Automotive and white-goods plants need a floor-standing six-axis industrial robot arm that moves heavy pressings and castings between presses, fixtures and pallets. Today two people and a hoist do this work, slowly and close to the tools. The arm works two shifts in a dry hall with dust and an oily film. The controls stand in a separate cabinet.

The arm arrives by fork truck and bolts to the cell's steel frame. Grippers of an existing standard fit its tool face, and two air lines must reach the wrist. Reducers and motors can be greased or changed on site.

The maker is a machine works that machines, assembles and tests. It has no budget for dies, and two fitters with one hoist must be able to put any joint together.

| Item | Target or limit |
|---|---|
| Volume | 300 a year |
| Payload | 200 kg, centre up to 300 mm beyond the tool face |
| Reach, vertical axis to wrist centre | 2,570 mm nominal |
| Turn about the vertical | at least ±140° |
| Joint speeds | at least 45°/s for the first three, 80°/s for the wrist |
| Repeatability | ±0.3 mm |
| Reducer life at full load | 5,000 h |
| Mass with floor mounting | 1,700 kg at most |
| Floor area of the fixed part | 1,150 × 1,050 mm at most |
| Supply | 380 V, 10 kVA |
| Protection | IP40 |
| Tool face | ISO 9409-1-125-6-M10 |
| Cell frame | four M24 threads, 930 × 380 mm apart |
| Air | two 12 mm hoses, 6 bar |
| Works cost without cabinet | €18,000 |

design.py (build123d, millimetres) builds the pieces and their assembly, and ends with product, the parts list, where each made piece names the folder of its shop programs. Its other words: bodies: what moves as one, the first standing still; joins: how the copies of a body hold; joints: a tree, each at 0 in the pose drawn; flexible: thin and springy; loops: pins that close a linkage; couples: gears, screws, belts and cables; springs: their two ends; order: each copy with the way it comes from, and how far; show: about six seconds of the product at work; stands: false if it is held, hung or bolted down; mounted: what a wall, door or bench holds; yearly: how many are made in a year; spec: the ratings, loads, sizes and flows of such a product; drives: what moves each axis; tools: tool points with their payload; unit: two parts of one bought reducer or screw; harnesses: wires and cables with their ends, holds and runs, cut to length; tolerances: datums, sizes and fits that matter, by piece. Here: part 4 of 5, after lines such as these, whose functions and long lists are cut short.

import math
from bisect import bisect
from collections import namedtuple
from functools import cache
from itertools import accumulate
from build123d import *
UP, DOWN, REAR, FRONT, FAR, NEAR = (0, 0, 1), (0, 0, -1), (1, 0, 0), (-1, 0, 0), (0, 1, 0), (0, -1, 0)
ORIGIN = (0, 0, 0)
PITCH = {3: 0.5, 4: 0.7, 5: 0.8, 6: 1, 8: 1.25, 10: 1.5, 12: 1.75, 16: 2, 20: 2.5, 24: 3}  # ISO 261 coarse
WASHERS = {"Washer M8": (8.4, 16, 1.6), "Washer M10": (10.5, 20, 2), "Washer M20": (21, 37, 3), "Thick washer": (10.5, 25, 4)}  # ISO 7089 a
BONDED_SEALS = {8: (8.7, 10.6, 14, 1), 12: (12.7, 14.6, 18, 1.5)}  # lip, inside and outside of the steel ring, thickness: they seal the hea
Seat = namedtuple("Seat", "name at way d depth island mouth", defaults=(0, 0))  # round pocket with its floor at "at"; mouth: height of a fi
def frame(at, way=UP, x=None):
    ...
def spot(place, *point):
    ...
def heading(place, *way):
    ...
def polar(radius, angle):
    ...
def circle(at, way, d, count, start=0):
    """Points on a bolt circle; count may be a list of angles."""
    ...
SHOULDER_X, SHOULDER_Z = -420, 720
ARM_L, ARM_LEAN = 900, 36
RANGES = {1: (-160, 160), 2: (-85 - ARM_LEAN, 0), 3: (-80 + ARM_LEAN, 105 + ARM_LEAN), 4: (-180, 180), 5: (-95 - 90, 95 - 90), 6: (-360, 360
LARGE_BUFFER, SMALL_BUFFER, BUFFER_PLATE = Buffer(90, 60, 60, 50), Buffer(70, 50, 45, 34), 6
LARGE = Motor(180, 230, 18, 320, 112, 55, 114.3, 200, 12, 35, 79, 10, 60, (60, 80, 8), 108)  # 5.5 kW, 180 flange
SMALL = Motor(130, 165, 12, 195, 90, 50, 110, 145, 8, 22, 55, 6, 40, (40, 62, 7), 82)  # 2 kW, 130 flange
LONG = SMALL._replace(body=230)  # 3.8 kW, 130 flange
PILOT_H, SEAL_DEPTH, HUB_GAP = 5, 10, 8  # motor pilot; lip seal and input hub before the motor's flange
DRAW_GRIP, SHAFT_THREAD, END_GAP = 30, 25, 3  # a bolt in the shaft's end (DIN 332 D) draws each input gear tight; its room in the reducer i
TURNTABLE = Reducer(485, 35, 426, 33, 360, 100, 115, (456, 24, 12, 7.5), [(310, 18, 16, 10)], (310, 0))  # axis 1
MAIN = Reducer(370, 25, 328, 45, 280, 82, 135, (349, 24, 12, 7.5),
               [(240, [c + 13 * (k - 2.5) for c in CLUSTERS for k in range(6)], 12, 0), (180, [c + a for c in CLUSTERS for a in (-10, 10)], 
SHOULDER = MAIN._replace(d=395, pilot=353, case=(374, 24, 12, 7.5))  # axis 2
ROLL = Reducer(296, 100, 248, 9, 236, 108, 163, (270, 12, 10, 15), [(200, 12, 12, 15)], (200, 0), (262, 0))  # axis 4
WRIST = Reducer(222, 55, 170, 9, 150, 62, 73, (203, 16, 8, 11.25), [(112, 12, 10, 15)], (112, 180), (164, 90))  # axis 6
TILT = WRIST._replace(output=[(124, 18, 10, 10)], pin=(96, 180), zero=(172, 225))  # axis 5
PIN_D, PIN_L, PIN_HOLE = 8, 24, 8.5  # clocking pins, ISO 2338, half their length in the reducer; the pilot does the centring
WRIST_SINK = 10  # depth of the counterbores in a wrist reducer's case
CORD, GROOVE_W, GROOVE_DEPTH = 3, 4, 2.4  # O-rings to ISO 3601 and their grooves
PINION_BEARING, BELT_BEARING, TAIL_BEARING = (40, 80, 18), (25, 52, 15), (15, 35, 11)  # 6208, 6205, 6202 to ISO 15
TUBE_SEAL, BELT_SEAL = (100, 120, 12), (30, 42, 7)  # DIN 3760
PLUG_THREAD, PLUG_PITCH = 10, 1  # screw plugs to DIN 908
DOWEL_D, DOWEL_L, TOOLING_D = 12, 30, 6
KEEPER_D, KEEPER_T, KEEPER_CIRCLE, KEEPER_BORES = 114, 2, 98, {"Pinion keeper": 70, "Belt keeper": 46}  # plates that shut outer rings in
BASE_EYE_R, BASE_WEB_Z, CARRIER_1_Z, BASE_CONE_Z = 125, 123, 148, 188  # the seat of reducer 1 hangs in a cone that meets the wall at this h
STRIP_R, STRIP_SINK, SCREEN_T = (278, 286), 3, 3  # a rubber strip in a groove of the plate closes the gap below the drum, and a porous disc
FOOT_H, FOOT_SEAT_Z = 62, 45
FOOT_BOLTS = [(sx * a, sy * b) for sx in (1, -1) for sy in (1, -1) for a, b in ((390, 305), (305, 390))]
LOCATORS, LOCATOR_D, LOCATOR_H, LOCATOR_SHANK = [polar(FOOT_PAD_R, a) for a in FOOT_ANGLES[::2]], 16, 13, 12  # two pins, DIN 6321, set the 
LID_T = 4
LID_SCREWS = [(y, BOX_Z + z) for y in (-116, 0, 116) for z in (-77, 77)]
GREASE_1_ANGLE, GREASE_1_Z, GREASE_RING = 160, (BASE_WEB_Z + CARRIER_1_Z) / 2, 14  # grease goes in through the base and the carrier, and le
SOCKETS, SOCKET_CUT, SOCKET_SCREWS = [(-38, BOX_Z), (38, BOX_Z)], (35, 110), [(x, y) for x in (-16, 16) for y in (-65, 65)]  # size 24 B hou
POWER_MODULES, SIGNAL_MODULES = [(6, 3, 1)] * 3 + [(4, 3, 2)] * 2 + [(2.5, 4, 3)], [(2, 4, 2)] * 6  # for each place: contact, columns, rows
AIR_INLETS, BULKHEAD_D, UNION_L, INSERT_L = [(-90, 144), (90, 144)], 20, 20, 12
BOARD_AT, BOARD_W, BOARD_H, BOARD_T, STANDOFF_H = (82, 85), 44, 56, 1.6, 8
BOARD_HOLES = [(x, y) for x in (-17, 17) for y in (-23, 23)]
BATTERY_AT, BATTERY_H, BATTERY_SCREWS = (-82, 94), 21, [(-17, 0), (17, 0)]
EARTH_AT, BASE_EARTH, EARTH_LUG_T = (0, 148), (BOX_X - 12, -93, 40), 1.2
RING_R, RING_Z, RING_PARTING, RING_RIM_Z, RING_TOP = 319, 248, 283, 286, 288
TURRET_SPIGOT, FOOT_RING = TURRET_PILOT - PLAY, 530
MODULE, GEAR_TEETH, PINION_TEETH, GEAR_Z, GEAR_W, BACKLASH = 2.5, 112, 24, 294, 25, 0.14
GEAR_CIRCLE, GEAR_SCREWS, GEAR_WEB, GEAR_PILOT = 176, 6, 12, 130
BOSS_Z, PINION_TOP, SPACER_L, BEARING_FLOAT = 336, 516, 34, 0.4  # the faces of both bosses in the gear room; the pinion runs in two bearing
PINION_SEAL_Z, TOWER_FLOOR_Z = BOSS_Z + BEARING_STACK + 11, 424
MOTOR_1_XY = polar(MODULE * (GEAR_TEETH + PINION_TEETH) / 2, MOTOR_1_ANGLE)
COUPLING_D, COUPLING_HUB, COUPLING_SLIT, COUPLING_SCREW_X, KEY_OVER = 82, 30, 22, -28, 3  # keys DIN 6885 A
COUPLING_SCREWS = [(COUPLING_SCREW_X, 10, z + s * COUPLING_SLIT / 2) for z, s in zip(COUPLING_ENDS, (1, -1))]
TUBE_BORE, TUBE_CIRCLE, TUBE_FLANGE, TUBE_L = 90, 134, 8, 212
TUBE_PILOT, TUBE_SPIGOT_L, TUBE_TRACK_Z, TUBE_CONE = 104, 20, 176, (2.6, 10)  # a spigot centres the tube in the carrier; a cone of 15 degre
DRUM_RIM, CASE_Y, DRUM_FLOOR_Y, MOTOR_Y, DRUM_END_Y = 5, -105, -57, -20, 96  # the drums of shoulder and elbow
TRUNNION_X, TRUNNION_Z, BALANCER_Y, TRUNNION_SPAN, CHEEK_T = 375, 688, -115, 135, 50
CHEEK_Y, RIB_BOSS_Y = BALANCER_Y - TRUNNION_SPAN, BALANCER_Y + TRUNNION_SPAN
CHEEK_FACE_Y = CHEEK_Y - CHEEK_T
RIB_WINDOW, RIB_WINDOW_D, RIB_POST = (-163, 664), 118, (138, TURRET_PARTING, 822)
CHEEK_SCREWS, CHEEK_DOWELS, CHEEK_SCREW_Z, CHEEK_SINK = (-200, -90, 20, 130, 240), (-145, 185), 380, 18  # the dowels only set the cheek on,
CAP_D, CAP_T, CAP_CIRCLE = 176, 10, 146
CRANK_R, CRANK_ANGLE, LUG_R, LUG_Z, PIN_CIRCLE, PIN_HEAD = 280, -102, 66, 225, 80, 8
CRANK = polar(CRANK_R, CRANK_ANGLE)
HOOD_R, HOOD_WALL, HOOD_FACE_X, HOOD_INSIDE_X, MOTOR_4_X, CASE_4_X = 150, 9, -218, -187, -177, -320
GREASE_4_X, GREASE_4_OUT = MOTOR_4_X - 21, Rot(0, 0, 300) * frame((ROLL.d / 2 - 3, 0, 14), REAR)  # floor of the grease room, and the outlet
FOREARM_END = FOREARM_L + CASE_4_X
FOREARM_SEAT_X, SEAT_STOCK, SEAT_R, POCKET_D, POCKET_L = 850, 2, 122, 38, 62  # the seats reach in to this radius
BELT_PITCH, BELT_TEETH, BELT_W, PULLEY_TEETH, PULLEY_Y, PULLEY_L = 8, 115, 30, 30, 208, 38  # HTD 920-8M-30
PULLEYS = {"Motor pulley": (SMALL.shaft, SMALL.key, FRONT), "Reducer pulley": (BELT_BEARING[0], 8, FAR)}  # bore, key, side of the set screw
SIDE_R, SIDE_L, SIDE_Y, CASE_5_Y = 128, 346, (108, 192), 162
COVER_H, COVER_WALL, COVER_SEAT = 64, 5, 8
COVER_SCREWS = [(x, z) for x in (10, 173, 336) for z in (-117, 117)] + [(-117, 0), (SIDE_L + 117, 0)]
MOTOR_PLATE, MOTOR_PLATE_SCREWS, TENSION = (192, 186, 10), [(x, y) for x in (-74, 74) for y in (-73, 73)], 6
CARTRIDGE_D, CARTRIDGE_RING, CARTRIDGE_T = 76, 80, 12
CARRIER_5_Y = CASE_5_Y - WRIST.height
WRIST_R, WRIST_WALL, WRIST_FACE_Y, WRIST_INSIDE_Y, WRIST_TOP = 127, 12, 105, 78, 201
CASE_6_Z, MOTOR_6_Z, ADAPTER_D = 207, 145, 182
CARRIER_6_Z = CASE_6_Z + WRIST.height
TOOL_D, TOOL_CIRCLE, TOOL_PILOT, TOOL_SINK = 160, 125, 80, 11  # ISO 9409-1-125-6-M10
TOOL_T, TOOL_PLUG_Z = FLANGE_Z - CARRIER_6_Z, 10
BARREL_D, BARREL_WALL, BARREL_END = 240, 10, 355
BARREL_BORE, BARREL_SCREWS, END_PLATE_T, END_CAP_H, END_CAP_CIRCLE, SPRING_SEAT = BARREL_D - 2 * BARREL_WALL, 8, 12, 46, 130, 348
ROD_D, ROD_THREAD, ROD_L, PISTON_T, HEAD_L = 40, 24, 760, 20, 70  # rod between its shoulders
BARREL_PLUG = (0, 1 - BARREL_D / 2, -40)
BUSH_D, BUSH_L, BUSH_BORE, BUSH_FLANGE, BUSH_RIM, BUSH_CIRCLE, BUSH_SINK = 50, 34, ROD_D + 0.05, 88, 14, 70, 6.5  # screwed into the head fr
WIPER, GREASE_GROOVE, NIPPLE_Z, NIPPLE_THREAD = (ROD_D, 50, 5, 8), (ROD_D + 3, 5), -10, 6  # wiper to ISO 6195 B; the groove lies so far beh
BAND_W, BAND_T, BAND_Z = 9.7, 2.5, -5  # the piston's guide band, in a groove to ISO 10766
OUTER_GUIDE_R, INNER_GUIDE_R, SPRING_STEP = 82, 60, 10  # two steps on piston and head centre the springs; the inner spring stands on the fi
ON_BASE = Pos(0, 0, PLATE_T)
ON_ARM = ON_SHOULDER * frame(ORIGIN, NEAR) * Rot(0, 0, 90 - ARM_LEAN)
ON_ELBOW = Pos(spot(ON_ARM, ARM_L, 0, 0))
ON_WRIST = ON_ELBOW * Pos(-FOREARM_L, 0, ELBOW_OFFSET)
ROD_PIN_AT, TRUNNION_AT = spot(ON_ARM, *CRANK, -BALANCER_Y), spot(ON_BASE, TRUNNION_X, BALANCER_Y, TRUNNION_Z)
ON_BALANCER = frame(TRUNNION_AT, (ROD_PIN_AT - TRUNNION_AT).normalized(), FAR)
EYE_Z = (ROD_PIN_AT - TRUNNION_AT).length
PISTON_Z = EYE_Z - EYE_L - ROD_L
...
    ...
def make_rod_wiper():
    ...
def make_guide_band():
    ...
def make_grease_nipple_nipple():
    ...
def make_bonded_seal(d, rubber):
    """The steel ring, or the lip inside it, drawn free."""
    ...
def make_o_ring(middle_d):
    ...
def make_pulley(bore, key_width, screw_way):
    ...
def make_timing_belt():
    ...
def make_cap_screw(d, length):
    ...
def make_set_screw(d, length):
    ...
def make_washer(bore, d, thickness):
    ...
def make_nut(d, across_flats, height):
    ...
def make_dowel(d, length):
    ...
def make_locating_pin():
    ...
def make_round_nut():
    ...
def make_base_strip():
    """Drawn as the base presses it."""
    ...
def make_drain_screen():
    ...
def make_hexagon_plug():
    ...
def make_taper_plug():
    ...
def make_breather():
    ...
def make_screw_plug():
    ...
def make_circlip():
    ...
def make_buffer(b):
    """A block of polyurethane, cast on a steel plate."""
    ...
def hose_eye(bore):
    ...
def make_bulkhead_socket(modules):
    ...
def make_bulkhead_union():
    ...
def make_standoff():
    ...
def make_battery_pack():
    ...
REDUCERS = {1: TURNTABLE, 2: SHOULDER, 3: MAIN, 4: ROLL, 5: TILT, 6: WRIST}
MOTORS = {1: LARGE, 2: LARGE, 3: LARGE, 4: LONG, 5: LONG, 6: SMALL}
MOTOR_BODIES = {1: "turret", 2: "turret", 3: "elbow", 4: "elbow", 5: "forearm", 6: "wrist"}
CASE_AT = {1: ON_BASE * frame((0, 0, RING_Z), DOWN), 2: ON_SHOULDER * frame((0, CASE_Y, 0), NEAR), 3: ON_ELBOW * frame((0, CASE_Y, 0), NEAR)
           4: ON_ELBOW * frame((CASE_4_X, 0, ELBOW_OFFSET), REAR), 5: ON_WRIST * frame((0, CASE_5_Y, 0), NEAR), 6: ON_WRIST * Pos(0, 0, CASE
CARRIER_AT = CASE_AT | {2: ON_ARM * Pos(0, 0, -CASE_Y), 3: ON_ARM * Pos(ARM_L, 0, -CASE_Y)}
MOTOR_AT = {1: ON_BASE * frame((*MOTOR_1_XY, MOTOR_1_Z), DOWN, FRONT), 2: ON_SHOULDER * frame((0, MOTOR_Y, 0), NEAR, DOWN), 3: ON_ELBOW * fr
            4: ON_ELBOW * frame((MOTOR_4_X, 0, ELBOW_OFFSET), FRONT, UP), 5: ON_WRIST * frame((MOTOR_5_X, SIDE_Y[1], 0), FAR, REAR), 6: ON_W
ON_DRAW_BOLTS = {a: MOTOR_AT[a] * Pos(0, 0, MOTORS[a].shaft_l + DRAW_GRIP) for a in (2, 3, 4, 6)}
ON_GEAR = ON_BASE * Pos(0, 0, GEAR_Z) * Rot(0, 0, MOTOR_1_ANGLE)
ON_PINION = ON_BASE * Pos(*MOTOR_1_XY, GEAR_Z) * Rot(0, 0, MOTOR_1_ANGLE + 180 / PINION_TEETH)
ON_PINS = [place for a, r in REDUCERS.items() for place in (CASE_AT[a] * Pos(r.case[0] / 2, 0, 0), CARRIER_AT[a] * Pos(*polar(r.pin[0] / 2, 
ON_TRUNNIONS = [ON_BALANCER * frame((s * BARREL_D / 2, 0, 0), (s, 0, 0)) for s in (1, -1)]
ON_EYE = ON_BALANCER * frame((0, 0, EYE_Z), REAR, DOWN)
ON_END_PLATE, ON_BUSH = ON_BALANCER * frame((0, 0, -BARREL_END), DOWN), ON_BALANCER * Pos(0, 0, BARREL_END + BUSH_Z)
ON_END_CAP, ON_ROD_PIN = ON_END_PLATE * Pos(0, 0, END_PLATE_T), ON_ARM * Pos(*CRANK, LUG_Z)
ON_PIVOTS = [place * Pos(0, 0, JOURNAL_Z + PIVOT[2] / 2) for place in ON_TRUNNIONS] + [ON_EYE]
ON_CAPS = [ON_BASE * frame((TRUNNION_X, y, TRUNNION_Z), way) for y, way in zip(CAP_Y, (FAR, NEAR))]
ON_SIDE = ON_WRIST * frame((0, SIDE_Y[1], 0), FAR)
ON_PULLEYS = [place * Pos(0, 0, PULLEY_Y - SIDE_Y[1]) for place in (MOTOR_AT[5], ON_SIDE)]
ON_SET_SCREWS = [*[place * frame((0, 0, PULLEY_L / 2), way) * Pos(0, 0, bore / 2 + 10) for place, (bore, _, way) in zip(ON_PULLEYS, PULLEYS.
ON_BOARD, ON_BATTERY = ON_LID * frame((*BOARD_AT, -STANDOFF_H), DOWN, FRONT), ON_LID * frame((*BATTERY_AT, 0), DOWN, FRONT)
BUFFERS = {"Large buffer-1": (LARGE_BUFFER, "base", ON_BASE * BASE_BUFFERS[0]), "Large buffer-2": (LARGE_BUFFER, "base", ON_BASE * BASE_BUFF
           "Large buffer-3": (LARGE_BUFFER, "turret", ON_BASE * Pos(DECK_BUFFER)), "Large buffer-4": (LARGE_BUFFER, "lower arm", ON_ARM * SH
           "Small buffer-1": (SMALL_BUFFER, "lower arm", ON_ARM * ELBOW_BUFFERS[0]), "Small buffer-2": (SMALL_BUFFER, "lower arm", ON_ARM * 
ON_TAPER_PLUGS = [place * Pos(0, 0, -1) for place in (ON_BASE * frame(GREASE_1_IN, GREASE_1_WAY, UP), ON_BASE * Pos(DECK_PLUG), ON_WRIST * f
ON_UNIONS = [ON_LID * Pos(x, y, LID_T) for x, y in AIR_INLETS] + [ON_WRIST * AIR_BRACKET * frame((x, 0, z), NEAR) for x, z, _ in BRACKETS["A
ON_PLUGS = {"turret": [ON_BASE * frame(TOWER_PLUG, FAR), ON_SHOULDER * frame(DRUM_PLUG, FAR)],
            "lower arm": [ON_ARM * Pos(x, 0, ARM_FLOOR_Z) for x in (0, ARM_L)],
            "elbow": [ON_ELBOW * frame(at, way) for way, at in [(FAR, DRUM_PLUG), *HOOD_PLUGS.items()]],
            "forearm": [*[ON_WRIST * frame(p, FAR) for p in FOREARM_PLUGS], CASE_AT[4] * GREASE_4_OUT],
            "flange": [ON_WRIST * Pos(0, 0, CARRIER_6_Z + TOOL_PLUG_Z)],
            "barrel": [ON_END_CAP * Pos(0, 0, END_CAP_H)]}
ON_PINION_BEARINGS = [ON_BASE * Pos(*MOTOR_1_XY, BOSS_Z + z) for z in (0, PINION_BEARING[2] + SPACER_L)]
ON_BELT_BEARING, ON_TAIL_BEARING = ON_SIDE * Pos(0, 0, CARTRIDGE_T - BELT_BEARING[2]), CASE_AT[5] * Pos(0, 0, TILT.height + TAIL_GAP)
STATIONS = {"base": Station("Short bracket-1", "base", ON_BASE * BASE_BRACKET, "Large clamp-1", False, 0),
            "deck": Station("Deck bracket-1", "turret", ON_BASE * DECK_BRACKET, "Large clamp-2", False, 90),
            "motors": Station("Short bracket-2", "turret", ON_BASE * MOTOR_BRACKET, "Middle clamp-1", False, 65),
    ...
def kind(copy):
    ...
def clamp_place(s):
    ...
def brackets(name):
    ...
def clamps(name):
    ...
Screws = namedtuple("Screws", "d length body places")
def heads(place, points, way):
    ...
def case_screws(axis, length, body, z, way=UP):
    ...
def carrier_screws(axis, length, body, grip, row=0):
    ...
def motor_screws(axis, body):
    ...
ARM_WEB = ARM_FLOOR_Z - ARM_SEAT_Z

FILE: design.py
BLACK_SCREWS = {
    "feet": Screws(20, 70, "base", heads(ON_BASE, [(x, y, FOOT_SEAT_Z) for x, y in FOOT_BOLTS], UP)),
    "carrier 1": carrier_screws(1, 50, "base", CARRIER_1_Z - BASE_WEB_Z),
    "case 1": case_screws(1, 55, "turret", TURNTABLE.flange),
    "turret": Screws(16, 40, "turret", heads(ON_BASE, NOTCH_POINTS, DOWN)),
    "cheek": Screws(16, 60, "turret", heads(ON_BASE, [(x, CHEEK_FACE_Y + CHEEK_SINK, CHEEK_SCREW_Z) for x in CHEEK_SCREWS], NEAR)),
    "post": Screws(16, 25, "turret", heads(ON_BASE, [RIB_POST], UP)),
    "end plate": Screws(5, 20, "barrel", heads(ON_BALANCER * Pos(0, 0, -END_PLATE_T), BARREL_TAPS.points, DOWN)),
    "end cap": Screws(6, 20, "barrel", heads(ON_END_CAP, circle((0, 0, CAP_T), UP, END_CAP_CIRCLE, 6), UP)),
    "guide bush": Screws(6, 20, "barrel", heads(ON_BUSH, DRILLED["Guide bush"][1].points, UP)),
    "coupling": Screws(8, 25, "rotor 1", heads(MOTOR_AT[1], COUPLING_SCREWS, FAR)),
    **{f"motor {axis}": motor_screws(axis, body) for axis, body in MOTOR_BODIES.items()},
    "case 5": case_screws(5, 60, "forearm", WRIST.flange - WRIST_SINK),
    "carrier 5": carrier_screws(5, 40, "wrist", CARRIER_5_Y - WRIST_INSIDE_Y),
    "case 6": case_screws(6, 70, "wrist", WRIST.flange - WRIST_SINK),
    "carrier 6": carrier_screws(6, 30, "flange", TOOL_T - TOOL_SINK),
    "motor plate": Screws(8, 25, "forearm", heads(MOTOR_AT[5], [(x, y, MOTOR_PLATE[2]) for x, y in MOTOR_PLATE_SCREWS], UP)),
    "belt cover": Screws(6, 20, "forearm", heads(ON_SIDE, [(x, y, COVER_SEAT) for x, y in COVER_SCREWS], UP))}
BRIGHT_SCREWS = {
    "cable tube": Screws(6, 20, "base", heads(ON_BASE, circle((0, 0, CARRIER_1_Z - TUBE_FLANGE), UP, TUBE_CIRCLE, 4, 45), DOWN)),
    "lid": Screws(6, 16, "base", heads(ON_LID, [(x, y, LID_T) for x, y in LID_SCREWS], UP)),
    "sockets": Screws(4, 8, "base", heads(ON_LID * Pos(0, 0, 4), LID_TAPS[0].points, UP)),
    "board": Screws(3, 6, "base", heads(ON_BOARD, [(x, y, BOARD_T) for x, y in BOARD_HOLES], UP)),
    "battery": Screws(3, 6, "base", heads(ON_BATTERY, [(x, y, 2) for x, y in BATTERY_SCREWS], UP)),
    "earth": Screws(6, 20, "base", heads(ON_LID, [(*EARTH_AT, LID_T)], UP)),
    "base earth": Screws(6, 12, "base", heads(ON_BASE * Pos(EARTH_LUG_T, 0, 0), [BASE_EARTH], REAR)),
    "case 2": case_screws(2, 45, "turret", MAIN.flange),
    "case 3": case_screws(3, 45, "elbow", MAIN.flange),
    **{f"carrier {axis} {name}": carrier_screws(axis, 50, "lower arm", ARM_WEB, row) for axis in (2, 3) for row, name in enumerate(("outer", "inner"))},
    **{f"cap {k}": Screws(8, 20, "turret", heads(place, circle((0, 0, CAP_T), UP, CAP_CIRCLE, 4), UP)) for k, place in enumerate(ON_CAPS, 1)},
    "rod pin": Screws(8, 20, "lower arm", heads(ON_ARM, circle((*CRANK, LUG_Z + PIN_HEAD), UP, PIN_CIRCLE, 4), UP)),
    "carrier 4": carrier_screws(4, 45, "elbow", HOOD_INSIDE_X - CASE_4_X - ROLL.height),
    "case 4": case_screws(4, 50, "forearm", FOREARM_SEAT_X - FOREARM_END, DOWN),
    "cartridge": Screws(6, 25, "forearm", heads(ON_SIDE, circle((0, 0, CARTRIDGE_T + KEEPER_T), UP, KEEPER_CIRCLE, 4), UP))}
LOCKED_SCREWS = {  # with a patch of thread lock
    "centre gear": Screws(8, 20, "centre gear", heads(ON_GEAR, circle((0, 0, GEAR_WEB), UP, GEAR_CIRCLE, GEAR_SCREWS), UP)),
    "pinion keeper": Screws(6, 12, "turret", heads(ON_PINION_BEARINGS[0], circle((0, 0, -KEEPER_T), UP, KEEPER_CIRCLE, 4), DOWN)),
    **{f"input {a}": Screws(MOTORS[a].screw, 50, f"rotor {a}", [place * Pos(0, 0, BONDED_SEALS[MOTORS[a].screw][3])]) for a, place in ON_DRAW_BOLTS.items()},
    **{copy: Screws(8, 16, body, heads(place, buffer_screws(b, BUFFER_PLATE), UP)) for copy, (b, body, place) in BUFFERS.items()},
    "air bracket": Screws(BRACKET_SCREW, 20, "wrist", heads(ON_WRIST * AIR_BRACKET, bracket_screws("Air bracket", Pos(), BRACKET_T), UP)),
    **{f"{name} bracket": Screws(6 if name == "wrist" else BRACKET_SCREW, {"wrist": 12, "forearm": 20}.get(name, 16), s.body, heads(s.place, bracket_screws(kind(s.bracket), Pos(), BRACKET_T), UP)) for name, s in STATIONS.items()},
    **{f"{name} clamp": Screws(BRACKET_SCREW, 16, s.body, heads(clamp_place(s), [(0, 0, -BRACKET_T)], DOWN)) for name, s in STATIONS.items()}}
SCREWS = BLACK_SCREWS | BRIGHT_SCREWS | LOCKED_SCREWS
ON_WASHERS = {"feet": "Washer M20", "case 4": "Thick washer", "carrier 5": "Washer M10", "motor plate": "Washer M8"}  # under heads on feet, aluminium and slots
SCREW_PLACES, WASHER_PLACES = {}, {}


def numbered(register, piece, places):
    """Enters places of a piece, and returns the names of the copies that stand there."""
    known = register.setdefault(piece, [])
    known.extend(places)
    return [f"{piece}-{k + 1}" for k in range(len(known) - len(places), len(known))]


WASHER_COPIES = {use: numbered(WASHER_PLACES, name, SCREWS[use].places) for use, name in ON_WASHERS.items()}
SCREW_COPIES = {use: numbered(SCREW_PLACES, f"{'Black' if use in BLACK_SCREWS else 'Plated' if use in BRIGHT_SCREWS else 'Thread lock'} screw M{s.d}x{s.length}",
                              [place * Pos(0, 0, WASHERS[ON_WASHERS[use]][2] if use in ON_WASHERS else 0) for place in s.places]) for use, s in SCREWS.items()}
FITTING_PLACES = {}
PLUG_COPIES = {body: numbered(FITTING_PLACES, "Screw plug", places) for body, places in ON_PLUGS.items()}


def washers(name):
    return [place * make_washer(*WASHERS[name]) for place in WASHER_PLACES[name]]


def screws(coat, d, length):
    return [place * make_cap_screw(d, length) for place in SCREW_PLACES[f"{coat} screw M{d}x{length}"]]


def pilot_ring_d(r):
    return round(r.pilot - 2 * GROOVE_DEPTH) + CORD


def pilot_rings(*axes):
    return [CASE_AT[a] * Pos(0, 0, ring_groove_z(REDUCERS[a])) * make_o_ring(pilot_ring_d(REDUCERS[a])) for a in axes]


def face_rings(*axes):
    return [CARRIER_AT[a] * Pos(0, 0, REDUCERS[a].height - GROOVE_DEPTH + CORD / 2) * make_o_ring(REDUCERS[a].ring) for a in axes]


if __name__ == "__main__":
    assembly = Compound(children=[
        Pos() * make_mounting_plate(),  # Mounting plate-1
        *[ON_BASE * Pos(p) * make_locating_pin() for p in LOCATORS],  # Locating pin
        ON_BASE * Pos(0, 0, -STRIP_SINK) * make_base_strip(),  # Base strip-1
        ON_BASE * make_base(),  # Base-1
        *[ON_BASE * Pos(p) * Pos(0, 0, -SCREEN_T - 1) * make_drain_screen() for p in TOOLING["Base"].points],  # Drain screen
        ON_BASE * make_turret_flange(),  # Turret flange-1
        ON_BASE * make_turret(),  # Turret-1
        ON_BASE * make_cheek(),  # Cheek-1
        ON_ARM * make_lower_arm(),  # Lower arm-1
        ON_ELBOW * make_elbow_housing(),  # Elbow housing-1
        ON_WRIST * make_forearm(),  # Forearm-1
        ON_SIDE * make_belt_cover(),  # Belt cover-1
        ON_WRIST * make_wrist_housing(),  # Wrist housing-1
        ON_WRIST * Pos(0, 0, MOTOR_6_Z) * make_motor_adapter(),  # Motor adapter-1
        ON_WRIST * Pos(0, 0, CARRIER_6_Z) * make_tool_flange(),  # Tool flange-1

        ON_GEAR * make_centre_gear(),  # Centre gear-1
        ON_PINION * make_pinion_shaft(),  # Pinion shaft-1
        ON_PINION * Pos(0, 0, CLIP_Z) * make_circlip(),  # Circlip-1
        ON_PINION_BEARINGS[0] * Pos(0, 0, -KEEPER_T) * make_pinion_keeper(),  # Pinion keeper-1
        ON_PINION_BEARINGS[0] * Pos(0, 0, PINION_BEARING[2]) * make_pinion_spacer(),  # Pinion spacer-1
        MOTOR_AT[1] * make_disc_coupling(),  # Disc coupling-1
        *[place * make_set_screw(8, 10) for place in ON_SET_SCREWS],  # Set screw
        ON_BASE * Pos(0, 0, CARRIER_1_Z) * make_cable_tube(),  # Cable tube-1
        *[place * make_buffer(b) for b, _, place in BUFFERS.values() if b is LARGE_BUFFER],  # Large buffer
        *[place * make_buffer(b) for b, _, place in BUFFERS.values() if b is SMALL_BUFFER],  # Small buffer

        ON_BALANCER * make_barrel(),  # Barrel-1
        ON_BALANCER * Pos(0, 0, BARREL_END) * make_front_head(),  # Front head-1
        ON_END_PLATE * make_end_plate(),  # End plate-1
        ON_END_CAP * make_end_cap(),  # End cap-1
        ON_BALANCER * frame(BARREL_PLUG, NEAR) * make_breather(),  # Breather-1
        *[place * make_trunnion() for place in ON_TRUNNIONS],  # Trunnion
        ON_BUSH * make_guide_bush(),  # Guide bush-1
        ON_BUSH * Pos(0, 0, BUSH_RIM - WIPER[3]) * make_rod_wiper(),  # Rod wiper-1
        ON_BALANCER * Pos(0, 0, BARREL_END) * frame(NIPPLE_AT, REAR) * make_grease_nipple_nipple(),  # Grease nipple-1
        ON_BALANCER * Pos(0, 0, PISTON_Z + BAND_Z) * make_guide_band(),  # Guide band-1
        ON_BALANCER * Pos(0, 0, PISTON_Z) * make_piston(),  # Piston-1

        ON_BALANCER * Pos(0, 0, PISTON_Z) * make_rod(),  # Rod-1
        ON_BALANCER * frame((0, 0, PISTON_Z - PISTON_T), DOWN) * make_nut(ROD_THREAD, 36, 24),  # Piston nut-1
        ON_BALANCER * Pos(0, 0, PISTON_Z) * make_outer_spring(),  # Outer spring-1
        ON_BALANCER * Pos(0, 0, PISTON_Z + SPRING_STEP) * make_inner_spring(),  # Inner spring-1
        ON_EYE * make_rod_eye(),  # Rod eye-1
        ON_ROD_PIN * make_rod_pin(),  # Rod pin-1
        ON_ROD_PIN * frame((0, 0, PIN_NUT_Z), DOWN) * make_round_nut(),  # Pin nut-1
        ON_ROD_PIN * Pos(0, 0, PIN_HEAD) * make_hexagon_plug(),  # Pin plug-1
        *[place * make_trunnion_cap() for place in ON_CAPS],  # Trunnion cap
        *[place * make_pivot_ring(False) for place in ON_PIVOTS],  # Pivot bearing inner ring
        *[place * make_pivot_ring(True) for place in ON_PIVOTS],  # Pivot bearing outer ring

        *[MOTOR_AT[a] * make_servo_motor(LARGE) for a in (1, 2, 3)],  # Main motor
        *[MOTOR_AT[a] * make_servo_rotor(LARGE) for a in (1, 2, 3)],  # Main rotor
        *[MOTOR_AT[a] * make_servo_motor(LONG) for a in (4, 5)],  # Wrist motor
        *[MOTOR_AT[a] * make_servo_rotor(LONG) for a in (4, 5)],  # Wrist rotor
        MOTOR_AT[6] * make_servo_motor(SMALL),  # Flange motor-1
        MOTOR_AT[6] * make_servo_rotor(SMALL),  # Flange rotor-1
        CASE_AT[1] * make_reducer_case(TURNTABLE),  # Base reducer case-1
        CARRIER_AT[1] * make_reducer_carrier(TURNTABLE),  # Base reducer carrier-1
        ON_GEAR * make_input_sleeve(),  # Base reducer input-1
        CASE_AT[2] * make_reducer_case(SHOULDER),  # Shoulder reducer case-1
        CARRIER_AT[2] * make_reducer_carrier(SHOULDER),  # Shoulder reducer carrier-1
        MOTOR_AT[2] * make_input_gear(LARGE, 36, MOTOR_Y - CASE_Y + 42),  # Shoulder reducer input-1
        CASE_AT[3] * make_reducer_case(MAIN),  # Main reducer case-1
        CARRIER_AT[3] * make_reducer_carrier(MAIN),  # Main reducer carrier-1
        MOTOR_AT[3] * make_input_gear(LARGE, 36, MOTOR_Y - CASE_Y + 42),  # Main reducer input-1
        CASE_AT[4] * make_reducer_case(ROLL),  # Roll reducer case-1
        CARRIER_AT[4] * make_reducer_carrier(ROLL),  # Roll reducer carrier-1
        MOTOR_AT[4] * make_input_gear(LONG, 25, MOTOR_4_X - CASE_4_X + 2),  # Roll reducer input-1
        CASE_AT[5] * make_reducer_case(TILT),  # Tilt reducer case-1
        CARRIER_AT[5] * make_reducer_carrier(TILT),  # Tilt reducer carrier-1
        CASE_AT[5] * make_input_shaft(),  # Tilt reducer input-1
        CASE_AT[6] * make_reducer_case(WRIST),  # Flange reducer case-1
        CARRIER_AT[6] * make_reducer_carrier(WRIST),  # Flange reducer carrier-1
        MOTOR_AT[6] * make_input_gear(SMALL, 25, CASE_6_Z - MOTOR_6_Z + 35),  # Flange reducer input-1

        MOTOR_AT[5] * make_motor_plate(),  # Motor plate-1
        ON_SIDE * make_bearing_cartridge(),  # Bearing cartridge-1
        ON_SIDE * Pos(0, 0, CARTRIDGE_T) * make_belt_keeper(),  # Belt keeper-1
        ON_PULLEYS[0] * make_pulley(*PULLEYS["Motor pulley"]),  # Motor pulley-1
        ON_PULLEYS[1] * make_pulley(*PULLEYS["Reducer pulley"]),  # Reducer pulley-1
        ON_SIDE * Pos(BELT_BEARING[0] / 2 - 4, 0, PULLEY_Y + PULLEY_L / 2 - SIDE_Y[1]) * make_key(8, 4 + KEY_OVER, PULLEY_L - 6),  # Pulley key-1
        ON_SIDE * Pos(0, 0, PULLEY_Y + PULLEY_L / 2 - SIDE_Y[1]) * make_timing_belt(),  # Timing belt-1

        *[place * make_bearing_ring(PINION_BEARING, False) for place in ON_PINION_BEARINGS],  # Pinion bearing inner ring
        *[place * make_bearing_ring(PINION_BEARING, True) for place in ON_PINION_BEARINGS],  # Pinion bearing outer ring
        ON_BELT_BEARING * make_bearing_ring(BELT_BEARING, False),  # Belt bearing inner ring-1
        ON_BELT_BEARING * make_bearing_ring(BELT_BEARING, True),  # Belt bearing outer ring-1
        ON_TAIL_BEARING * make_bearing_ring(TAIL_BEARING, False),  # Tail bearing inner ring-1
        ON_TAIL_BEARING * make_bearing_ring(TAIL_BEARING, True),  # Tail bearing outer ring-1
        ON_BASE * frame((0, 0, BOSS_Z + TUBE_SEAL[2]), DOWN) * make_shaft_seal(*TUBE_SEAL),  # Tube seal-1
        *[MOTOR_AT[a] * Pos(0, 0, SEAL_DEPTH) * make_shaft_seal(*LARGE.seal) for a in (2, 3)],  # Large input seal
        *[MOTOR_AT[a] * Pos(0, 0, SEAL_DEPTH) * make_shaft_seal(*SMALL.seal) for a in (4, 6)],  # Small input seal
        ON_BASE * frame((*MOTOR_1_XY, PINION_SEAL_Z), DOWN) * make_shaft_seal(*SMALL.seal),  # Small input seal-3
        ON_SIDE * frame((0, 0, BELT_SEAL[2] - 13), DOWN) * make_shaft_seal(*BELT_SEAL),  # Cartridge seal-1
        *[ON_DRAW_BOLTS[a] * make_bonded_seal(12, False) for a in (2, 3)],  # Bonded seal ring M12
        *[ON_DRAW_BOLTS[a] * make_bonded_seal(12, True) for a in (2, 3)],  # Bonded seal lip M12
        *[ON_DRAW_BOLTS[a] * make_bonded_seal(8, False) for a in (4, 6)],  # Bonded seal ring M8
        *[ON_DRAW_BOLTS[a] * make_bonded_seal(8, True) for a in (4, 6)],  # Bonded seal lip M8
        *pilot_rings(1),  # Base pilot O-ring
        *pilot_rings(2),  # Shoulder pilot O-ring
        *pilot_rings(3),  # Main pilot O-ring
        *pilot_rings(4),  # Roll pilot O-ring
        *pilot_rings(5, 6),  # Wrist pilot O-ring
        *face_rings(1),  # Base face O-ring
        *face_rings(2, 3),  # Main face O-ring
        *face_rings(4),  # Roll face O-ring
        *face_rings(5, 6),  # Wrist face O-ring
        ON_BASE * Pos(0, 0, RING_TOP - GROOVE_DEPTH + CORD / 2) * make_o_ring(FOOT_RING + CORD),  # Foot O-ring-1
        ON_BASE * Pos(*polar(TURNTABLE.output[0][0] / 2, GREASE_1_ANGLE), CARRIER_1_Z + GROOVE_DEPTH - CORD / 2) * make_o_ring(GREASE_RING + CORD),  # Inlet O-ring-1
        ON_SIDE * Pos(0, 0, CORD / 2 - GROOVE_DEPTH) * make_o_ring(CARTRIDGE_RING + CORD),  # Cartridge O-ring-1
        *[place * make_screw_plug() for places in ON_PLUGS.values() for place in places],  # Screw plug
        *[place * make_taper_plug() for place in ON_TAPER_PLUGS],  # Taper plug

        ON_LID * make_connector_lid(),  # Connector lid-1
        ON_LID * Pos(*SOCKETS[0], LID_T) * make_bulkhead_socket(POWER_MODULES),  # Power socket-1
        ON_LID * Pos(*SOCKETS[1], LID_T) * make_bulkhead_socket(SIGNAL_MODULES),  # Signal socket-1
        ON_BOARD * make_battery_board(),  # Battery board-1
        *[ON_BOARD * Pos(x, y, -STANDOFF_H) * make_standoff() for x, y in BOARD_HOLES],  # Standoff
        ON_BATTERY * make_battery_pack(),  # Battery pack-1
        ON_LID * frame((*EARTH_AT, -EARTH_LUG_T), DOWN) * make_nut(6, 10, 5.2),  # Earth nut-1
        *[place * make_bulkhead_union() for place in ON_UNIONS],  # Air union
        *[place * frame((0, 0, -t), DOWN) * make_nut(BULKHEAD_D, 24, 5) for place, t in zip(ON_UNIONS, (LID_T, LID_T, BRACKET_T, BRACKET_T))],  # Union nut
        *[place * make_short_bracket() for place in brackets("Short bracket")],  # Short bracket
        ON_BASE * DECK_BRACKET * make_deck_bracket(),  # Deck bracket-1
        *[place * make_arm_bracket() for place in brackets("Arm bracket")],  # Arm bracket
        *[place * make_side_bracket() for place in brackets("Side bracket")],  # Side bracket
        *[place * make_tail_bracket() for place in brackets("Tail bracket")],  # Tail bracket
        ON_BASE * CHEEK_BRACKET * make_cheek_bracket(),  # Cheek bracket-1
        ON_ARM * LOOP_BRACKET * make_loop_bracket(),  # Loop bracket-1
        ON_WRIST * AIR_BRACKET * make_air_bracket(),  # Air bracket-1
        ON_WRIST * WRIST_STAY * make_wrist_stay(),  # Wrist stay-1
        *clamps("Large clamp"),  # Large clamp
        *clamps("Middle clamp"),  # Middle clamp
        *clamps("Small clamp"),  # Small clamp
        *clamps("Wrist clamp"),  # Wrist clamp

        *[ON_BASE * frame((x, CHEEK_Y + DOWEL_L / 2, CHEEK_SCREW_Z), NEAR) * make_dowel(DOWEL_D, DOWEL_L) for x in CHEEK_DOWELS],  # Dowel
        *[place * Pos(0, 0, -PIN_L / 2) * make_dowel(PIN_D, PIN_L) for place in ON_PINS],  # Clocking pin
        *washers("Washer M8"),  # Washer M8
        *washers("Washer M10"),  # Washer M10
        *washers("Washer M20"),  # Washer M20
        *washers("Thick washer"),  # Thick washer
        *screws("Black", 5, 20),  # Black screw M5x20
        *screws("Black", 6, 20),  # Black screw M6x20
        *screws("Black", 8, 20),  # Black screw M8x20
        *screws("Black", 8, 25),  # Black screw M8x25
        *screws("Black", 8, 60),  # Black screw M8x60
        *screws("Black", 8, 70),  # Black screw M8x70
        *screws("Black", 10, 30),  # Black screw M10x30
        *screws("Black", 10, 40),  # Black screw M10x40
        *screws("Black", 12, 35),  # Black screw M12x35
        *screws("Black", 12, 55),  # Black screw M12x55
        *screws("Black", 16, 25),  # Black screw M16x25
        *screws("Black", 16, 40),  # Black screw M16x40
        *screws("Black", 16, 50),  # Black screw M16x50
        *screws("Black", 16, 60),  # Black screw M16x60
        *screws("Black", 20, 70),  # Black screw M20x70
        *screws("Plated", 3, 6),  # Plated screw M3x6
        *screws("Plated", 4, 8),  # Plated screw M4x8
        *screws("Plated", 6, 12),  # Plated screw M6x12
        *screws("Plated", 6, 16),  # Plated screw M6x16
        *screws("Plated", 6, 20),  # Plated screw M6x20
        *screws("Plated", 6, 25),  # Plated screw M6x25
        *screws("Plated", 8, 20),  # Plated screw M8x20
        *screws("Plated", 10, 50),  # Plated screw M10x50
        *screws("Plated", 12, 45),  # Plated screw M12x45
        *screws("Plated", 12, 50),  # Plated screw M12x50
        *screws("Plated", 16, 50),  # Plated screw M16x50
        *screws("Thread lock", 6, 12),  # Thread lock screw M6x12
        *screws("Thread lock", 8, 16),  # Thread lock screw M8x16
        *screws("Thread lock", 8, 20),  # Thread lock screw M8x20
        *screws("Thread lock", 8, 50),  # Thread lock screw M8x50
        *screws("Thread lock", 12, 50),  # Thread lock screw M12x50
    ])


# ======== Harness ========
# The control cabinet is left out. It feeds the robot through two sockets on the base, and its stop buttons cut the drives and let the brakes fall:
#   power socket: six servo drives, 3 x 400 V, with their own overload trips: motors 1 to 3 are rated 21 A (52 A for 3 s), motors 4 and 5 8.5 A (21 A), motor 6 5 A (12 A);
#                 six fused brake outputs, 24 V 1 A; every earth wire sits on the rail of the socket's leading earth contact, and every screen in a clamp of its frame
#   signal socket: six encoder inputs, 5 V 0.1 A and an RS-485 pair, each with its screen clamped in an insert of its own
#   battery: 3.6 V 0.5 mA through the battery board to the signal socket, where each of its wires is crimped in a 0.5 mm2 contact together with its core of the encoder cable
# Each motor has one screened power cable with a brake pair, and one screened encoder cable, which run unbroken from the sockets to the EMC glands of its two plugs.
# They lie loose in a sleeve. Between the clamps of base and deck they turn freely, in a loop round the base's room and up the tube, and so take the 160 degrees of axis 1 over 1.2 m.

MOTOR_COPIES = {1: ("Main", 1), 2: ("Main", 2), 3: ("Main", 3), 4: ("Wrist", 1), 5: ("Wrist", 2), 6: ("Flange", 1)}
MOTOR_WIRES = {LARGE: (6, 21), LONG: (1.5, 8.5), SMALL: (1, 5)}  # mm2, A
CABLE_D = {6: 14, 1.5: 10, 1: 9}  # over the jacket
ARM_AXES, BASE_STATIONS = (3, 4, 5, 6), ("base", "deck", "motors", "midway", "rib")
LATER = {"after": STATIONS["wrist"].clamp}  # what lies beyond the pedestal stays coiled until the arm stands
PLUG_EXITS = {1: (0, *polar(1, -50)), 2: REAR, 4: FAR, 5: NEAR}  # angled plugs


def motor(axis):
    return ["{0} {2}-{1}".format(*MOTOR_COPIES[axis], part) for part in ("motor", "rotor")]


def clamp_hold(name, hoses=False):
    s = STATIONS[name]
    eye = hose_eye(CLAMP_BORES[kind(s.clamp)]) if hoses else (0, CLAMP_H)
    return {"by": s.clamp, "at": spot(clamp_place(s), 0, *eye), "along": heading(clamp_place(s), *REAR)} | ({} if name in BASE_STATIONS else LATER)


def motor_plugs():
    return {f"{use} {a}": {"on": motor(a)[0], "by": plug, "at": spot(MOTOR_AT[a], *mouth), "out": heading(MOTOR_AT[a], *REAR), "keyed": "length of its branch"} | ({"exit": PLUG_EXITS[a]} if a in PLUG_EXITS else {})
            | (LATER if a in ARM_AXES else {}) for a in MOTORS for use, plug, mouth in zip(("power", "encoder"), ("M40 6" if MOTORS[a] is LARGE else "M17 6", "M12 8"), motor_sockets(MOTORS[a]))}


def power_cable(axis):
    """The phases take the socket's contacts in turn, and the brakes its last module. PE is each plug's leading contact."""
    (size, amps), pins = MOTOR_WIRES[MOTORS[axis]], "UVW+-" if MOTORS[axis] is LARGE else "12345"
    before_brakes = sum(columns * rows for _, columns, rows in POWER_MODULES[:-1])
    phases = [[f"{phase}{axis}", f"{3 * axis - 2 + k}", pins[k], colour, amps] for k, (phase, colour) in enumerate(zip("UVW", ("black", "brown", "grey")))]
    brake = [[f"BRAKE{axis}{pole}", f"{before_brakes + 2 * axis - 1 + k}", pins[3 + k], f"{colour} 0.5 mm2", 1] for k, (pole, colour) in enumerate(zip("+-", ("red", "blue")))]
    return {"kind": f"4x{size}+2x0.5 screened robot cable, PTFE cores, grey", "d": CABLE_D[size], "from": "power", "to": f"power {axis}", "cores": [*phases, ["PE", f"PE{axis}", "PE", "green-yellow", 0], *brake]}


def encoder_cable(axis):
    nets, colours = (f"SD{axis}+", f"SD{axis}-", f"ENC{axis}_+5V", f"ENC{axis}_GND", f"BAT{axis}", "GND"), ("blue", "violet", "red", "black", "orange", "white")
    return {"kind": "6x0.25 screened robot cable, twisted pairs, grey", "from": "signal", "to": f"encoder {axis}",
            "cores": [[net, f"{8 * axis - 8 + k}", f"{k}", colour, 0.1] for k, (net, colour) in enumerate(zip(nets, colours), 1)]}


def backup_wires(axis):
    return [[net, f"backup.{2 * axis - 1 + k}", f"signal.{pin}", f"0.25 mm2 flex {colour}", 0.01] for k, (net, pin, _, colour, _) in enumerate(encoder_cable(axis)["cores"][4:])]


def wrapped(*via):
    return {"via": list(via), "cover": "grey sleeve"}


def tied(*via):
    return {"via": list(via), "cover": "ties"}


HARNESSES = [
    {"name": "Motor harness", "after": "@motor 2",
     "ends": {"power": {"on": "Connector lid-1", "drawn": "Power socket-1", "by": "heavy-duty 42", "amps": 40, "mm2": 6, "keyed": "its modules", "at": spot(ON_LID, *SOCKETS[0], -INSERT_L), "out": FRONT},
              "signal": {"on": "Connector lid-1", "drawn": "Signal socket-1", "by": "heavy-duty 48", "keyed": "its modules", "at": spot(ON_LID, *SOCKETS[1], -INSERT_L), "out": FRONT},
              "backup": {"board": "Battery board-1", "ref": "J2"},
              "earth": {"on": "Earth nut-1", "by": "ring M6", "at": spot(ON_LID, *EARTH_AT, 0), "out": DOWN, "row": FRONT},
              "base earth": {"on": SCREW_COPIES["base earth"][0], "by": "ring M6", "at": spot(ON_BASE, *BASE_EARTH), "out": (0, *polar(1, 45)), "row": REAR},
              **motor_plugs()},
     "holds": {name: clamp_hold(name) for name in STATIONS},
     "runs": [tied("power", 545, (330, -36, 108), (215, -25, 92), (125, -125, 92), "base"), ["power", 150, (405, -25, 100), (440, 0, 110), "earth"], ["power", 150, (405, -45, 115), (420, -56, 105), (444, -68, 90), "base earth"],
              tied("signal", 565, (330, 38, 108), (190, 20, 88), (95, -110, 85), "base"), tied("backup", 115, (400, 70, 112), "signal"),
              wrapped("base", 1215, (-150, -150, 92), (-215, 0, 75), (-155, 150, 70), (-30, 205, 70), (70, 150, 70), (40, 55, 90), (-4, 2, 190), (-4, 0, 340), "deck"),
              wrapped("deck", 200, (-18, 24, 512), "motors"),
              ["motors", 560, (-110, 260, 560), (-120, 330, 660), (-95, 260, 760), "power 1"], ["motors", 660, (-90, 250, 580), (-70, 320, 740), (-45, 230, 910), "encoder 1"],
              ["motors", 400, (-120, 200, 548), (-230, 210, 575), "power 2"], ["motors", 490, (-130, 240, 535), (-280, 320, 620), "encoder 2"],
              wrapped("deck", 270, (24, -4, 498), (110, -16, 508), "midway", 258, "rib", 490, (525, -130, 478), (555, -240, 465), (520, -375, 458), "tail", 409, "cheek", 1020, (-230, -430, 440), (-385, -436, 545), (-440, -440, 710), (-440, -440, 870), "arm low",
                      424, "arm high", 445, (-50, -445, 1410), (60, -455, 1450), (125, -465, 1510), "loop", 1060, (30, -468, 1640), (-105, -455, 1580), (-210, -370, 1510), (-200, -320, 1630), "hood",
                      390, (0, -170, 1990), "top"),
              wrapped("top", 545, (60, 200, 1950), (109, 195, 1750), "power 3"), ["top", 690, (50, 260, 1950), (109, 327, 1700), "encoder 3"],
              ["top", 370, (80, 150, 1990), "power 4"], ["top", 390, (110, 150, 1975), "encoder 4"],
              wrapped("top", 1350, (-50, 220, 2020), (-220, 170, 2025), (-485, 0, 2030), (-620, -120, 2010), (-695, -220, 1930), "forearm"),
              ["forearm", 305, (-703, -195, 1760), (-690, -130, 1785), (-660, -90, 1820), "power 5"], ["forearm", 240, (-706, -210, 1772), (-700, -160, 1790), "encoder 5"],
              wrapped("forearm", 730, (-745, -245, 1640), (-860, -250, 1565), (-975, -245, 1625), "wrist"),
              ["wrist", 195, (-1092, -215, 1785), "power 6"], ["wrist", 205, (-1085, -190, 1762), "encoder 6"]],
     "cables": [cable(axis) for axis in MOTORS for cable in (power_cable, encoder_cable)],
     "wires": [["PE", "power.PE7", "earth.1", "6 mm2 flex green-yellow"], ["PE", "power.PE8", "base earth.1", "6 mm2 flex green-yellow"], *[wire for axis in MOTORS for wire in backup_wires(axis)]]},
    {"name": "Battery lead", "after": "Battery pack-1",
     "ends": {"cell": {"on": "Battery pack-1", "by": "lead", "at": spot(ON_BATTERY, 0, 20, BATTERY_H), "out": FRONT, "row": FAR}, "inlet": {"board": "Battery board-1", "ref": "J1"}},
     "runs": [["cell", 260, (420, -60, 160), (420, 0, 160), (415, 80, 150), "inlet"]],
     "wires": [["CELL", "cell.1", "inlet.1", "AWG24 red", 0.01], ["GND", "cell.2", "inlet.2", "AWG24 black", 0.01]]},
    # In the cell the hoses come from a valve group beside the base, which is left out; here they rise through axis 1 from the lid
    {"name": "Air hoses", "after": "@motor 2",
     "ends": {f"union {k}": {"on": f"Air union-{k}", "by": "fitting", "at": spot(place, 0, 0, way[2] * UNION_L), "out": heading(place, *way)} | (LATER if k > 2 else {})
              for k, (place, way) in enumerate(zip(ON_UNIONS, (DOWN, DOWN, UP, UP)), 1)},
     "holds": {name: clamp_hold(name, hoses=True) for name in STATIONS if name != "motors"},
     "runs": [["union 1", 560, (340, -78, 120), (250, -72, 62), (130, -185, 58), "base"], ["union 2", 640, (340, 78, 110), (220, 50, 48), (110, -140, 45), "base"],
              ["base", 970, (-90, -180, 55), (-140, -100, 52), (-90, -30, 62), (14, -20, 140), (28, -11, 260), "deck", 215, (60, -26, 472), (130, -52, 484), "midway", 245, "rib"],
              tied("rib", 550, (520, -160, 455), (575, -280, 432), (535, -415, 470), "tail", 409, "cheek",
                   1000, (-240, -462, 440), (-395, -468, 540), (-450, -472, 710), (-440, -472, 870), "arm low", 425, "arm high", 452, (-45, -480, 1402), (68, -490, 1445), (130, -498, 1510), "loop",
                   1060, (30, -500, 1652), (-115, -485, 1585), (-230, -385, 1500), (-215, -345, 1640), "hood", 425, (-5, -190, 2020), "top",
                   1290, (-50, 240, 2055), (-220, 190, 2055), (-485, 0, 2060), (-620, -135, 2040), (-690, -250, 1940), "forearm", 790, (-740, -268, 1615), (-870, -262, 1528), (-995, -240, 1615), "wrist"),
              ["wrist", 235, (-1118, -218, 1790), "union 3"], ["wrist", 222, (-1095, -215, 1780), "union 4"]],
     "cables": [{"kind": "orange PU hose 12x8", "d": 12, "from": f"union {k}", "to": f"union {k + 2}"} for k in (1, 2)]}]


# ======== The product ========

RED, BLACK, STEEL, BLACKENED, ZINC = "#d8322f paint", "#1c1d20 paint", "steel", "blackened steel", "zinc steel"
IRON, A356, S235, S355, C45, ALLOY = "ductile iron", "aluminium A356", "mild steel S235", "structural steel S355", "steel C45", "alloy steel 42CrMo4"
# The iron is EN-GJS-450-10, stress relieved; the A356 is treated to T6; the 42CrMo4 is bought quenched and tempered
MADE = {"Mounting plate": (S235, "#3d4a52 paint"), "Base": (IRON, BLACK), "Turret flange": (IRON, RED), "Turret": (IRON, RED), "Cheek": (IRON, RED), "Lower arm": (IRON, RED), "Elbow housing": (IRON, RED),
        "Forearm": (A356, RED), "Belt cover": (A356, RED), "Wrist housing": (A356, RED), "Motor adapter": ("aluminium 6061-T6", "aluminium"), "Tool flange": (C45, BLACKENED),
        "Centre gear": (ALLOY, STEEL), "Pinion shaft": (ALLOY, STEEL), "Pinion spacer": (S355, STEEL), "Cable tube": (C45, BLACKENED), "End cap": (S355, BLACK),
        "Barrel": (S355, BLACK), "Front head": (S355, BLACK), "End plate": (S355, BLACK), "Trunnion": (S355, BLACK), "Guide bush": ("phosphor bronze", "bronze"), "Piston": (IRON, "cast iron"),
        "Rod": (C45, "chrome"), "Outer spring": ("spring steel", BLACKENED), "Inner spring": ("spring steel", BLACKENED), "Rod eye": (ALLOY, BLACKENED), "Rod pin": (ALLOY, BLACKENED),
        "Trunnion cap": (C45, BLACKENED), "Motor plate": (S235, ZINC), "Bearing cartridge": (C45, BLACKENED), "Connector lid": (S235, BLACK), "Battery board": ("FR4", "green plastic"),
        **{name: (S355 if b.bend == HARD_BEND else S235, ZINC if name in ("Air bracket", "Wrist stay") else BLACK) for name, b in BRACKETS.items()},
        **{name: (S235, ZINC) for name in KEEPER_BORES}}

# For each axis: reducer's name, copy number, ratio, rated and peak torque, speed, grams of case, carrier and input; the bodies of case, carrier and input
Drive = namedtuple("Drive", "name copy ratio rated peak speed grams bodies")
DRIVES = {1: Drive("Base", 1, 43, 4000, 9800, 63, (33000, 48000, 3000), ("turret", "base", "centre gear")),
          2: Drive("Shoulder", 1, 236, 7000, 17500, 52, (30000, 48000, 1500), ("turret", "lower arm", "rotor 2")),
          3: Drive("Main", 1, 236, 4900, 12250, 52, (18000, 38000, 1500), ("elbow", "lower arm", "rotor 3")),
          4: Drive("Roll", 1, 170, 1300, 3300, 94, (13000, 21000, 700), ("forearm", "elbow", "rotor 4")),
          5: Drive("Tilt", 1, 161, 1225, 3060, 101, (6800, 7200, 450), ("forearm", "wrist", "input 5")),
          6: Drive("Flange", 1, 121, 735, 1960, 133, (6800, 7200, 500), ("wrist", "flange", "rotor 6"))}
EFFICIENCY, OVERLOAD = 0.8, 2.5  # of a reducer; a motor's peak over its rated torque
SERVOS = {"Main": (LARGE, 5.5, 35, 1500, 50, (20000, 9000)), "Wrist": (LONG, 3.8, 15, 2500, 20, (9300, 4200)), "Flange": (SMALL, 2, 9.55, 2000, 16, (7000, 3000))}  # kW, N m, rpm, N m of the brake, grams
RING_COPIES = {1: ("Base pilot O-ring-1", "Base face O-ring-1"), 2: ("Shoulder pilot O-ring-1", "Main face O-ring-1"), 3: ("Main pilot O-ring-1", "Main face O-ring-2"),
               4: ("Roll pilot O-ring-1", "Roll face O-ring-1"), 5: ("Wrist pilot O-ring-1", "Wrist face O-ring-1"), 6: ("Wrist pilot O-ring-2", "Wrist face O-ring-2")}


def thread(d, start, end, male=False, pitch=None):
    return {"male": male, "d": d, "pitch": pitch or PITCH[d], "from": list(start), "to": list(end)}


def bought(name, material, finish, grams, threads=None):
    return {"bought": name, "material": material, "finish": finish, "grams": grams} | ({"threads": threads} if threads else {})


def servo_pieces(size):
    m, kw, torque, rpm, brake, grams = SERVOS[size]
    name = f"AC servo motor {kw} kW, {torque} N m, {rpm} rpm (3000 max), 400 V {MOTOR_WIRES[m][1]} A, {m.square} flange, with {brake} N m 24 V brake and 17-bit multi-turn absolute encoder"
    return {f"{size} motor": bought(name, S235, BLACK, grams[0]), f"{size} rotor": bought(name, C45, STEEL, grams[1], [thread(m.screw, (0, 0, m.shaft_l), (0, 0, m.shaft_l - SHAFT_THREAD))])}


def axis_drive(axis):
    """An axis gives what the weaker of its reducer and its motor gives."""
    d = DRIVES[axis]
    geared = SERVOS[MOTOR_COPIES[axis][0]][2] * d.ratio * EFFICIENCY * (GEAR_TEETH / PINION_TEETH if axis == 1 else 1)
    return {"joint": f"axis {axis}", "by": motor(axis), "rated": min(d.rated, round(geared, -2)), "peak": min(d.peak, round(OVERLOAD * geared, -2)), "speed": d.speed, "brake": True}


def reducer_pieces(axis):
    r, drive = REDUCERS[axis], DRIVES[axis]
    name = f"two-stage cycloidal reducer{', hollow, input on its own bearings' if r is TURNTABLE else ''}, {r.d} mm, ratio {drive.ratio}, rated {drive.rated} N m, with angular contact main bearings and output seal"
    threads = ([thread(r.case[2], p, beneath(p, DOWN, 22)) for p in bolts(ORIGIN, UP, r.case)] + [thread(PLUG_THREAD, GREASE_4_OUT.position, spot(GREASE_4_OUT, 0, 0, -12), False, PLUG_PITCH)] if r is ROLL else None,
               [thread(d, p, beneath(p, UP, depth)) for p, d, depth in carrier_threads(r)],
               [thread(8, p, beneath(p, UP, 10)) for p in circle(ORIGIN, UP, GEAR_CIRCLE, GEAR_SCREWS)] if r is TURNTABLE else None)
    return {kind(copy): bought(name, ALLOY, BLACKENED, grams, taps) for copy, grams, taps in zip(reducer(axis), drive.grams, threads)}


def seal_piece(size, grams):
    return bought("rotary shaft seal {} x {} x {}, type A, nbr".format(*size), "rubber NBR", "black rubber", grams)


def reducer(axis):
    return [f"{DRIVES[axis].name} reducer {part}-{DRIVES[axis].copy}" for part in ("case", "carrier", "input")]


def rings(bearing, copy=1):
    return [f"{bearing} {ring} ring-{copy}" for ring in ("inner", "outer")]


def copies(name, *numbers):
    return [f"{name}-{k}" for k in numbers]


def pins(axis):
    return copies("Clocking pin", 2 * axis - 1, 2 * axis)


def bolt_seal(axis):
    return [f"Bonded seal {part} M{MOTORS[axis].screw}-{1 if axis in (2, 4) else 2}" for part in ("ring", "lip")]


BODIES = {"base": [],
          "turret": ["Turret-1", "Turret flange-1", "Cheek-1", *copies("Trunnion cap", 1, 2), *copies("Pivot bearing outer ring", 1, 2), *copies("Dowel", 1, 2), "Clocking pin-13", *copies("Pinion bearing outer ring", 1, 2),
                     "Tube seal-1", "Small input seal-3", "Large input seal-1", "Pinion keeper-1", "Foot O-ring-1", "Taper plug-2"],
          "lower arm": ["Lower arm-1", "Rod pin-1", "Pin nut-1", "Pin plug-1", "Pivot bearing inner ring-3"],
          "elbow": ["Elbow housing-1", "Large input seal-2", "Small input seal-1"],
          "forearm": ["Forearm-1", "Belt cover-1", "Motor plate-1", "Bearing cartridge-1", "Belt bearing outer ring-1", "Cartridge seal-1", "Timing belt-1", "Belt keeper-1", "Cartridge O-ring-1"],
          "wrist": ["Wrist housing-1", "Tail bearing outer ring-1", "Motor adapter-1", "Small input seal-2", "Taper plug-3", "Air bracket-1", *copies("Air union", 3, 4), *copies("Union nut", 3, 4)],
          "flange": ["Tool flange-1"],
          "barrel": ["Barrel-1", "Front head-1", "End plate-1", "End cap-1", "Breather-1", *copies("Trunnion", 1, 2), *copies("Pivot bearing inner ring", 1, 2), "Guide bush-1", "Rod wiper-1",
                     "Grease nipple-1", "Outer spring-1", "Inner spring-1"],
          "rod": ["Rod-1", "Piston-1", "Guide band-1", "Piston nut-1", "Rod eye-1", "Set screw-3", "Pivot bearing outer ring-3"],
          "centre gear": ["Centre gear-1"],
          "input 5": ["Reducer pulley-1", "Pulley key-1", "Set screw-2", "Belt bearing inner ring-1", "Tail bearing inner ring-1"],
          "rotor 1": ["Pinion shaft-1", "Pinion spacer-1", "Disc coupling-1", *copies("Pinion bearing inner ring", 1, 2), "Circlip-1"],
          "rotor 5": ["Motor pulley-1", "Set screw-1"], **{f"rotor {axis}": bolt_seal(axis) for axis in ON_DRAW_BOLTS}}

for axis, drive in DRIVES.items():
    for copy, body in [*zip(reducer(axis), drive.bodies), *zip(RING_COPIES[axis], drive.bodies), *zip(pins(axis), drive.bodies), *zip(motor(axis), (MOTOR_BODIES[axis], f"rotor {axis}"))]:
        BODIES[body].append(copy)
for s in STATIONS.values():
    BODIES[s.body] += [s.bracket, s.clamp]
for use, s in SCREWS.items():
    BODIES[s.body] += SCREW_COPIES[use] + WASHER_COPIES.get(use, [])
for copy, (_, body, _) in BUFFERS.items():
    BODIES[body].append(copy)
for body, names in PLUG_COPIES.items():
    BODIES[body] += names


def seats(cuts, datum=None, positions={}):
    """The tolerances of a milled piece: each pilot, spigot and bearing seat is a fit. Those that set a gear mesh have a position to the datum pilot and its face."""
    fits = [cut for cut in cuts if isinstance(cut, Seat) and cut.mouth]
    features = [{"at": beneath(cut.at, cut.way, -cut.mouth / 2), "d": cut.island or cut.d, "size": "h7" if cut.island else "H7", "ra": 1.6} | ({"position": positions[cut.name]} if cut.name in positions else {}) for cut in fits]
    datums = [spot(frame(cut.at, cut.way), -cut.d / 2 - out, 0, z) for cut in fits if cut.name == datum for out, z in ((3, cut.mouth), (0, cut.mouth / 2))]
    return {"general": "ISO 2768-mK", "features": features} | ({"datums": datums} if datum else {})


def in_line(face, datum, *others):
    """The tolerances of a turned piece: its seats (d, z, fit) run true to the first, and square to the face at that (r, z)."""
    return {"general": "ISO 2768-mK", "datums": [(face[0], 0, face[1]), (datum[0] / 2, 0, datum[1])],
            "features": [{"at": (0, 0, z), "d": d, "size": size} | ({"position": COAXIAL} if k else {}) for k, (d, z, size) in enumerate((datum, *others))]}


COAXIAL, SPIGOT_ZONE, CENTRES = 0.03, 0.05, 0.12  # zones of position; with the pilots' play the gears of axis 1 keep 0.06 to 0.50 of backlash
CARTRIDGE_ZONE = 0.1  # it tilts the input shaft of axis 5 by under 2 minutes of arc, and shifts the pinion midway between its bearings by 0.025
TOLERANCES = {"Base": seats(BASE_CUTS), "Cheek": seats(CHEEK_CUTS), "Lower arm": seats(ARM_CUTS), "Rod eye": seats(EYE_CUTS),
              "Turret flange": seats(RING_CUTS, "reducer pilot", {"turret face": SPIGOT_ZONE}),
              "Turret": seats(TURRET_CUTS, "reducer pilot", {"motor pilot": COAXIAL, "foot pilot": CENTRES, "pinion bearings": CENTRES, "tube seal": CENTRES}),
              "Elbow housing": seats(ELBOW_CUTS, "reducer pilot", {"motor pilot": COAXIAL, "carrier pilot": COAXIAL}),
              "Forearm": seats(FOREARM_CUTS, "reducer pilot", {"cartridge bore": CARTRIDGE_ZONE}),
              "Wrist housing": seats(WRIST_CUTS, "carrier pilot", {"tail bearing": COAXIAL}),
              "Motor adapter": in_line((WRIST.pilot / 2 + 4, CASE_6_Z - MOTOR_6_Z), (WRIST.pilot, CASE_6_Z - MOTOR_6_Z - 5, "H7"), (SMALL.pilot, PILOT_H / 2, "H7")),
              "Cable tube": in_line((TUBE_CIRCLE / 2, 0), (2 * SPIGOT_R, TUBE_SPIGOT_L / 2, "h7"), (2 * TRACK_R, TUBE_TRACK_Z + 12, "h8"))}


def hinge(name, on, moves, place, axis, span=None):
    return {"name": name, "type": "hinge", "on": on, "moves": moves, "at": place.position, "axis": axis} | ({"range": span} if span else {})


def balancer_at(angle):
    """How far the rod is drawn out and the barrel is swung, with axis 2 at that angle."""
    x, z = polar(CRANK_R, 90 - ARM_LEAN + CRANK_ANGLE - angle)
    dx, dz = TRUNNION_X - SHOULDER_X - x, SHOULDER_Z + z - TRUNNION_Z
    return math.hypot(dx, dz) - EYE_Z, math.degrees(math.atan2(dz, dx) - math.asin((ROD_PIN_AT.Z - TRUNNION_AT.Z) / EYE_Z))


STROKE, SWING = ([math.floor(min(v)) - 1, math.ceil(max(v)) + 1] for v in zip(*(balancer_at(a) for a in range(RANGES[2][0], 1))))
OUT, BACK = heading(ON_BALANCER, *UP), heading(ON_BALANCER, *DOWN)


def put(names, way=None, travel=60):
    return {"put": [names] if isinstance(names, str) else names} | ({"from": way, "travel": travel} if way is not None else {})


def screw_in(*uses):
    return [put(names[use], heading(SCREWS[use].places[0], *UP), SCREWS[use].length + 25) for use in uses for names in (WASHER_COPIES, SCREW_COPIES) if use in names]


def plugs(body):
    return [put(copy, heading(place, *UP), 150) for copy, place in zip(PLUG_COPIES[body], ON_PLUGS[body])]


def buffers(body):
    return [step for copy, (_, on, place) in BUFFERS.items() if on == body for step in (put(copy, heading(place, *UP), 20), *screw_in(copy))]


def group(name, *steps):
    return {"group": name, "steps": list(steps)}


def sealed_reducer(axis):
    """The reducer with its pins and O-rings; only the hollow one comes with its input."""
    back, front = heading(CASE_AT[axis], *DOWN), heading(CASE_AT[axis], *UP)
    return [put(reducer(axis)[:3 if axis == 1 else 2]), put(RING_COPIES[axis][0], back, 120), put(RING_COPIES[axis][1], front, 90), put(pins(axis)[0], back), *[put(pins(axis)[1], front)] * (axis != 4)]
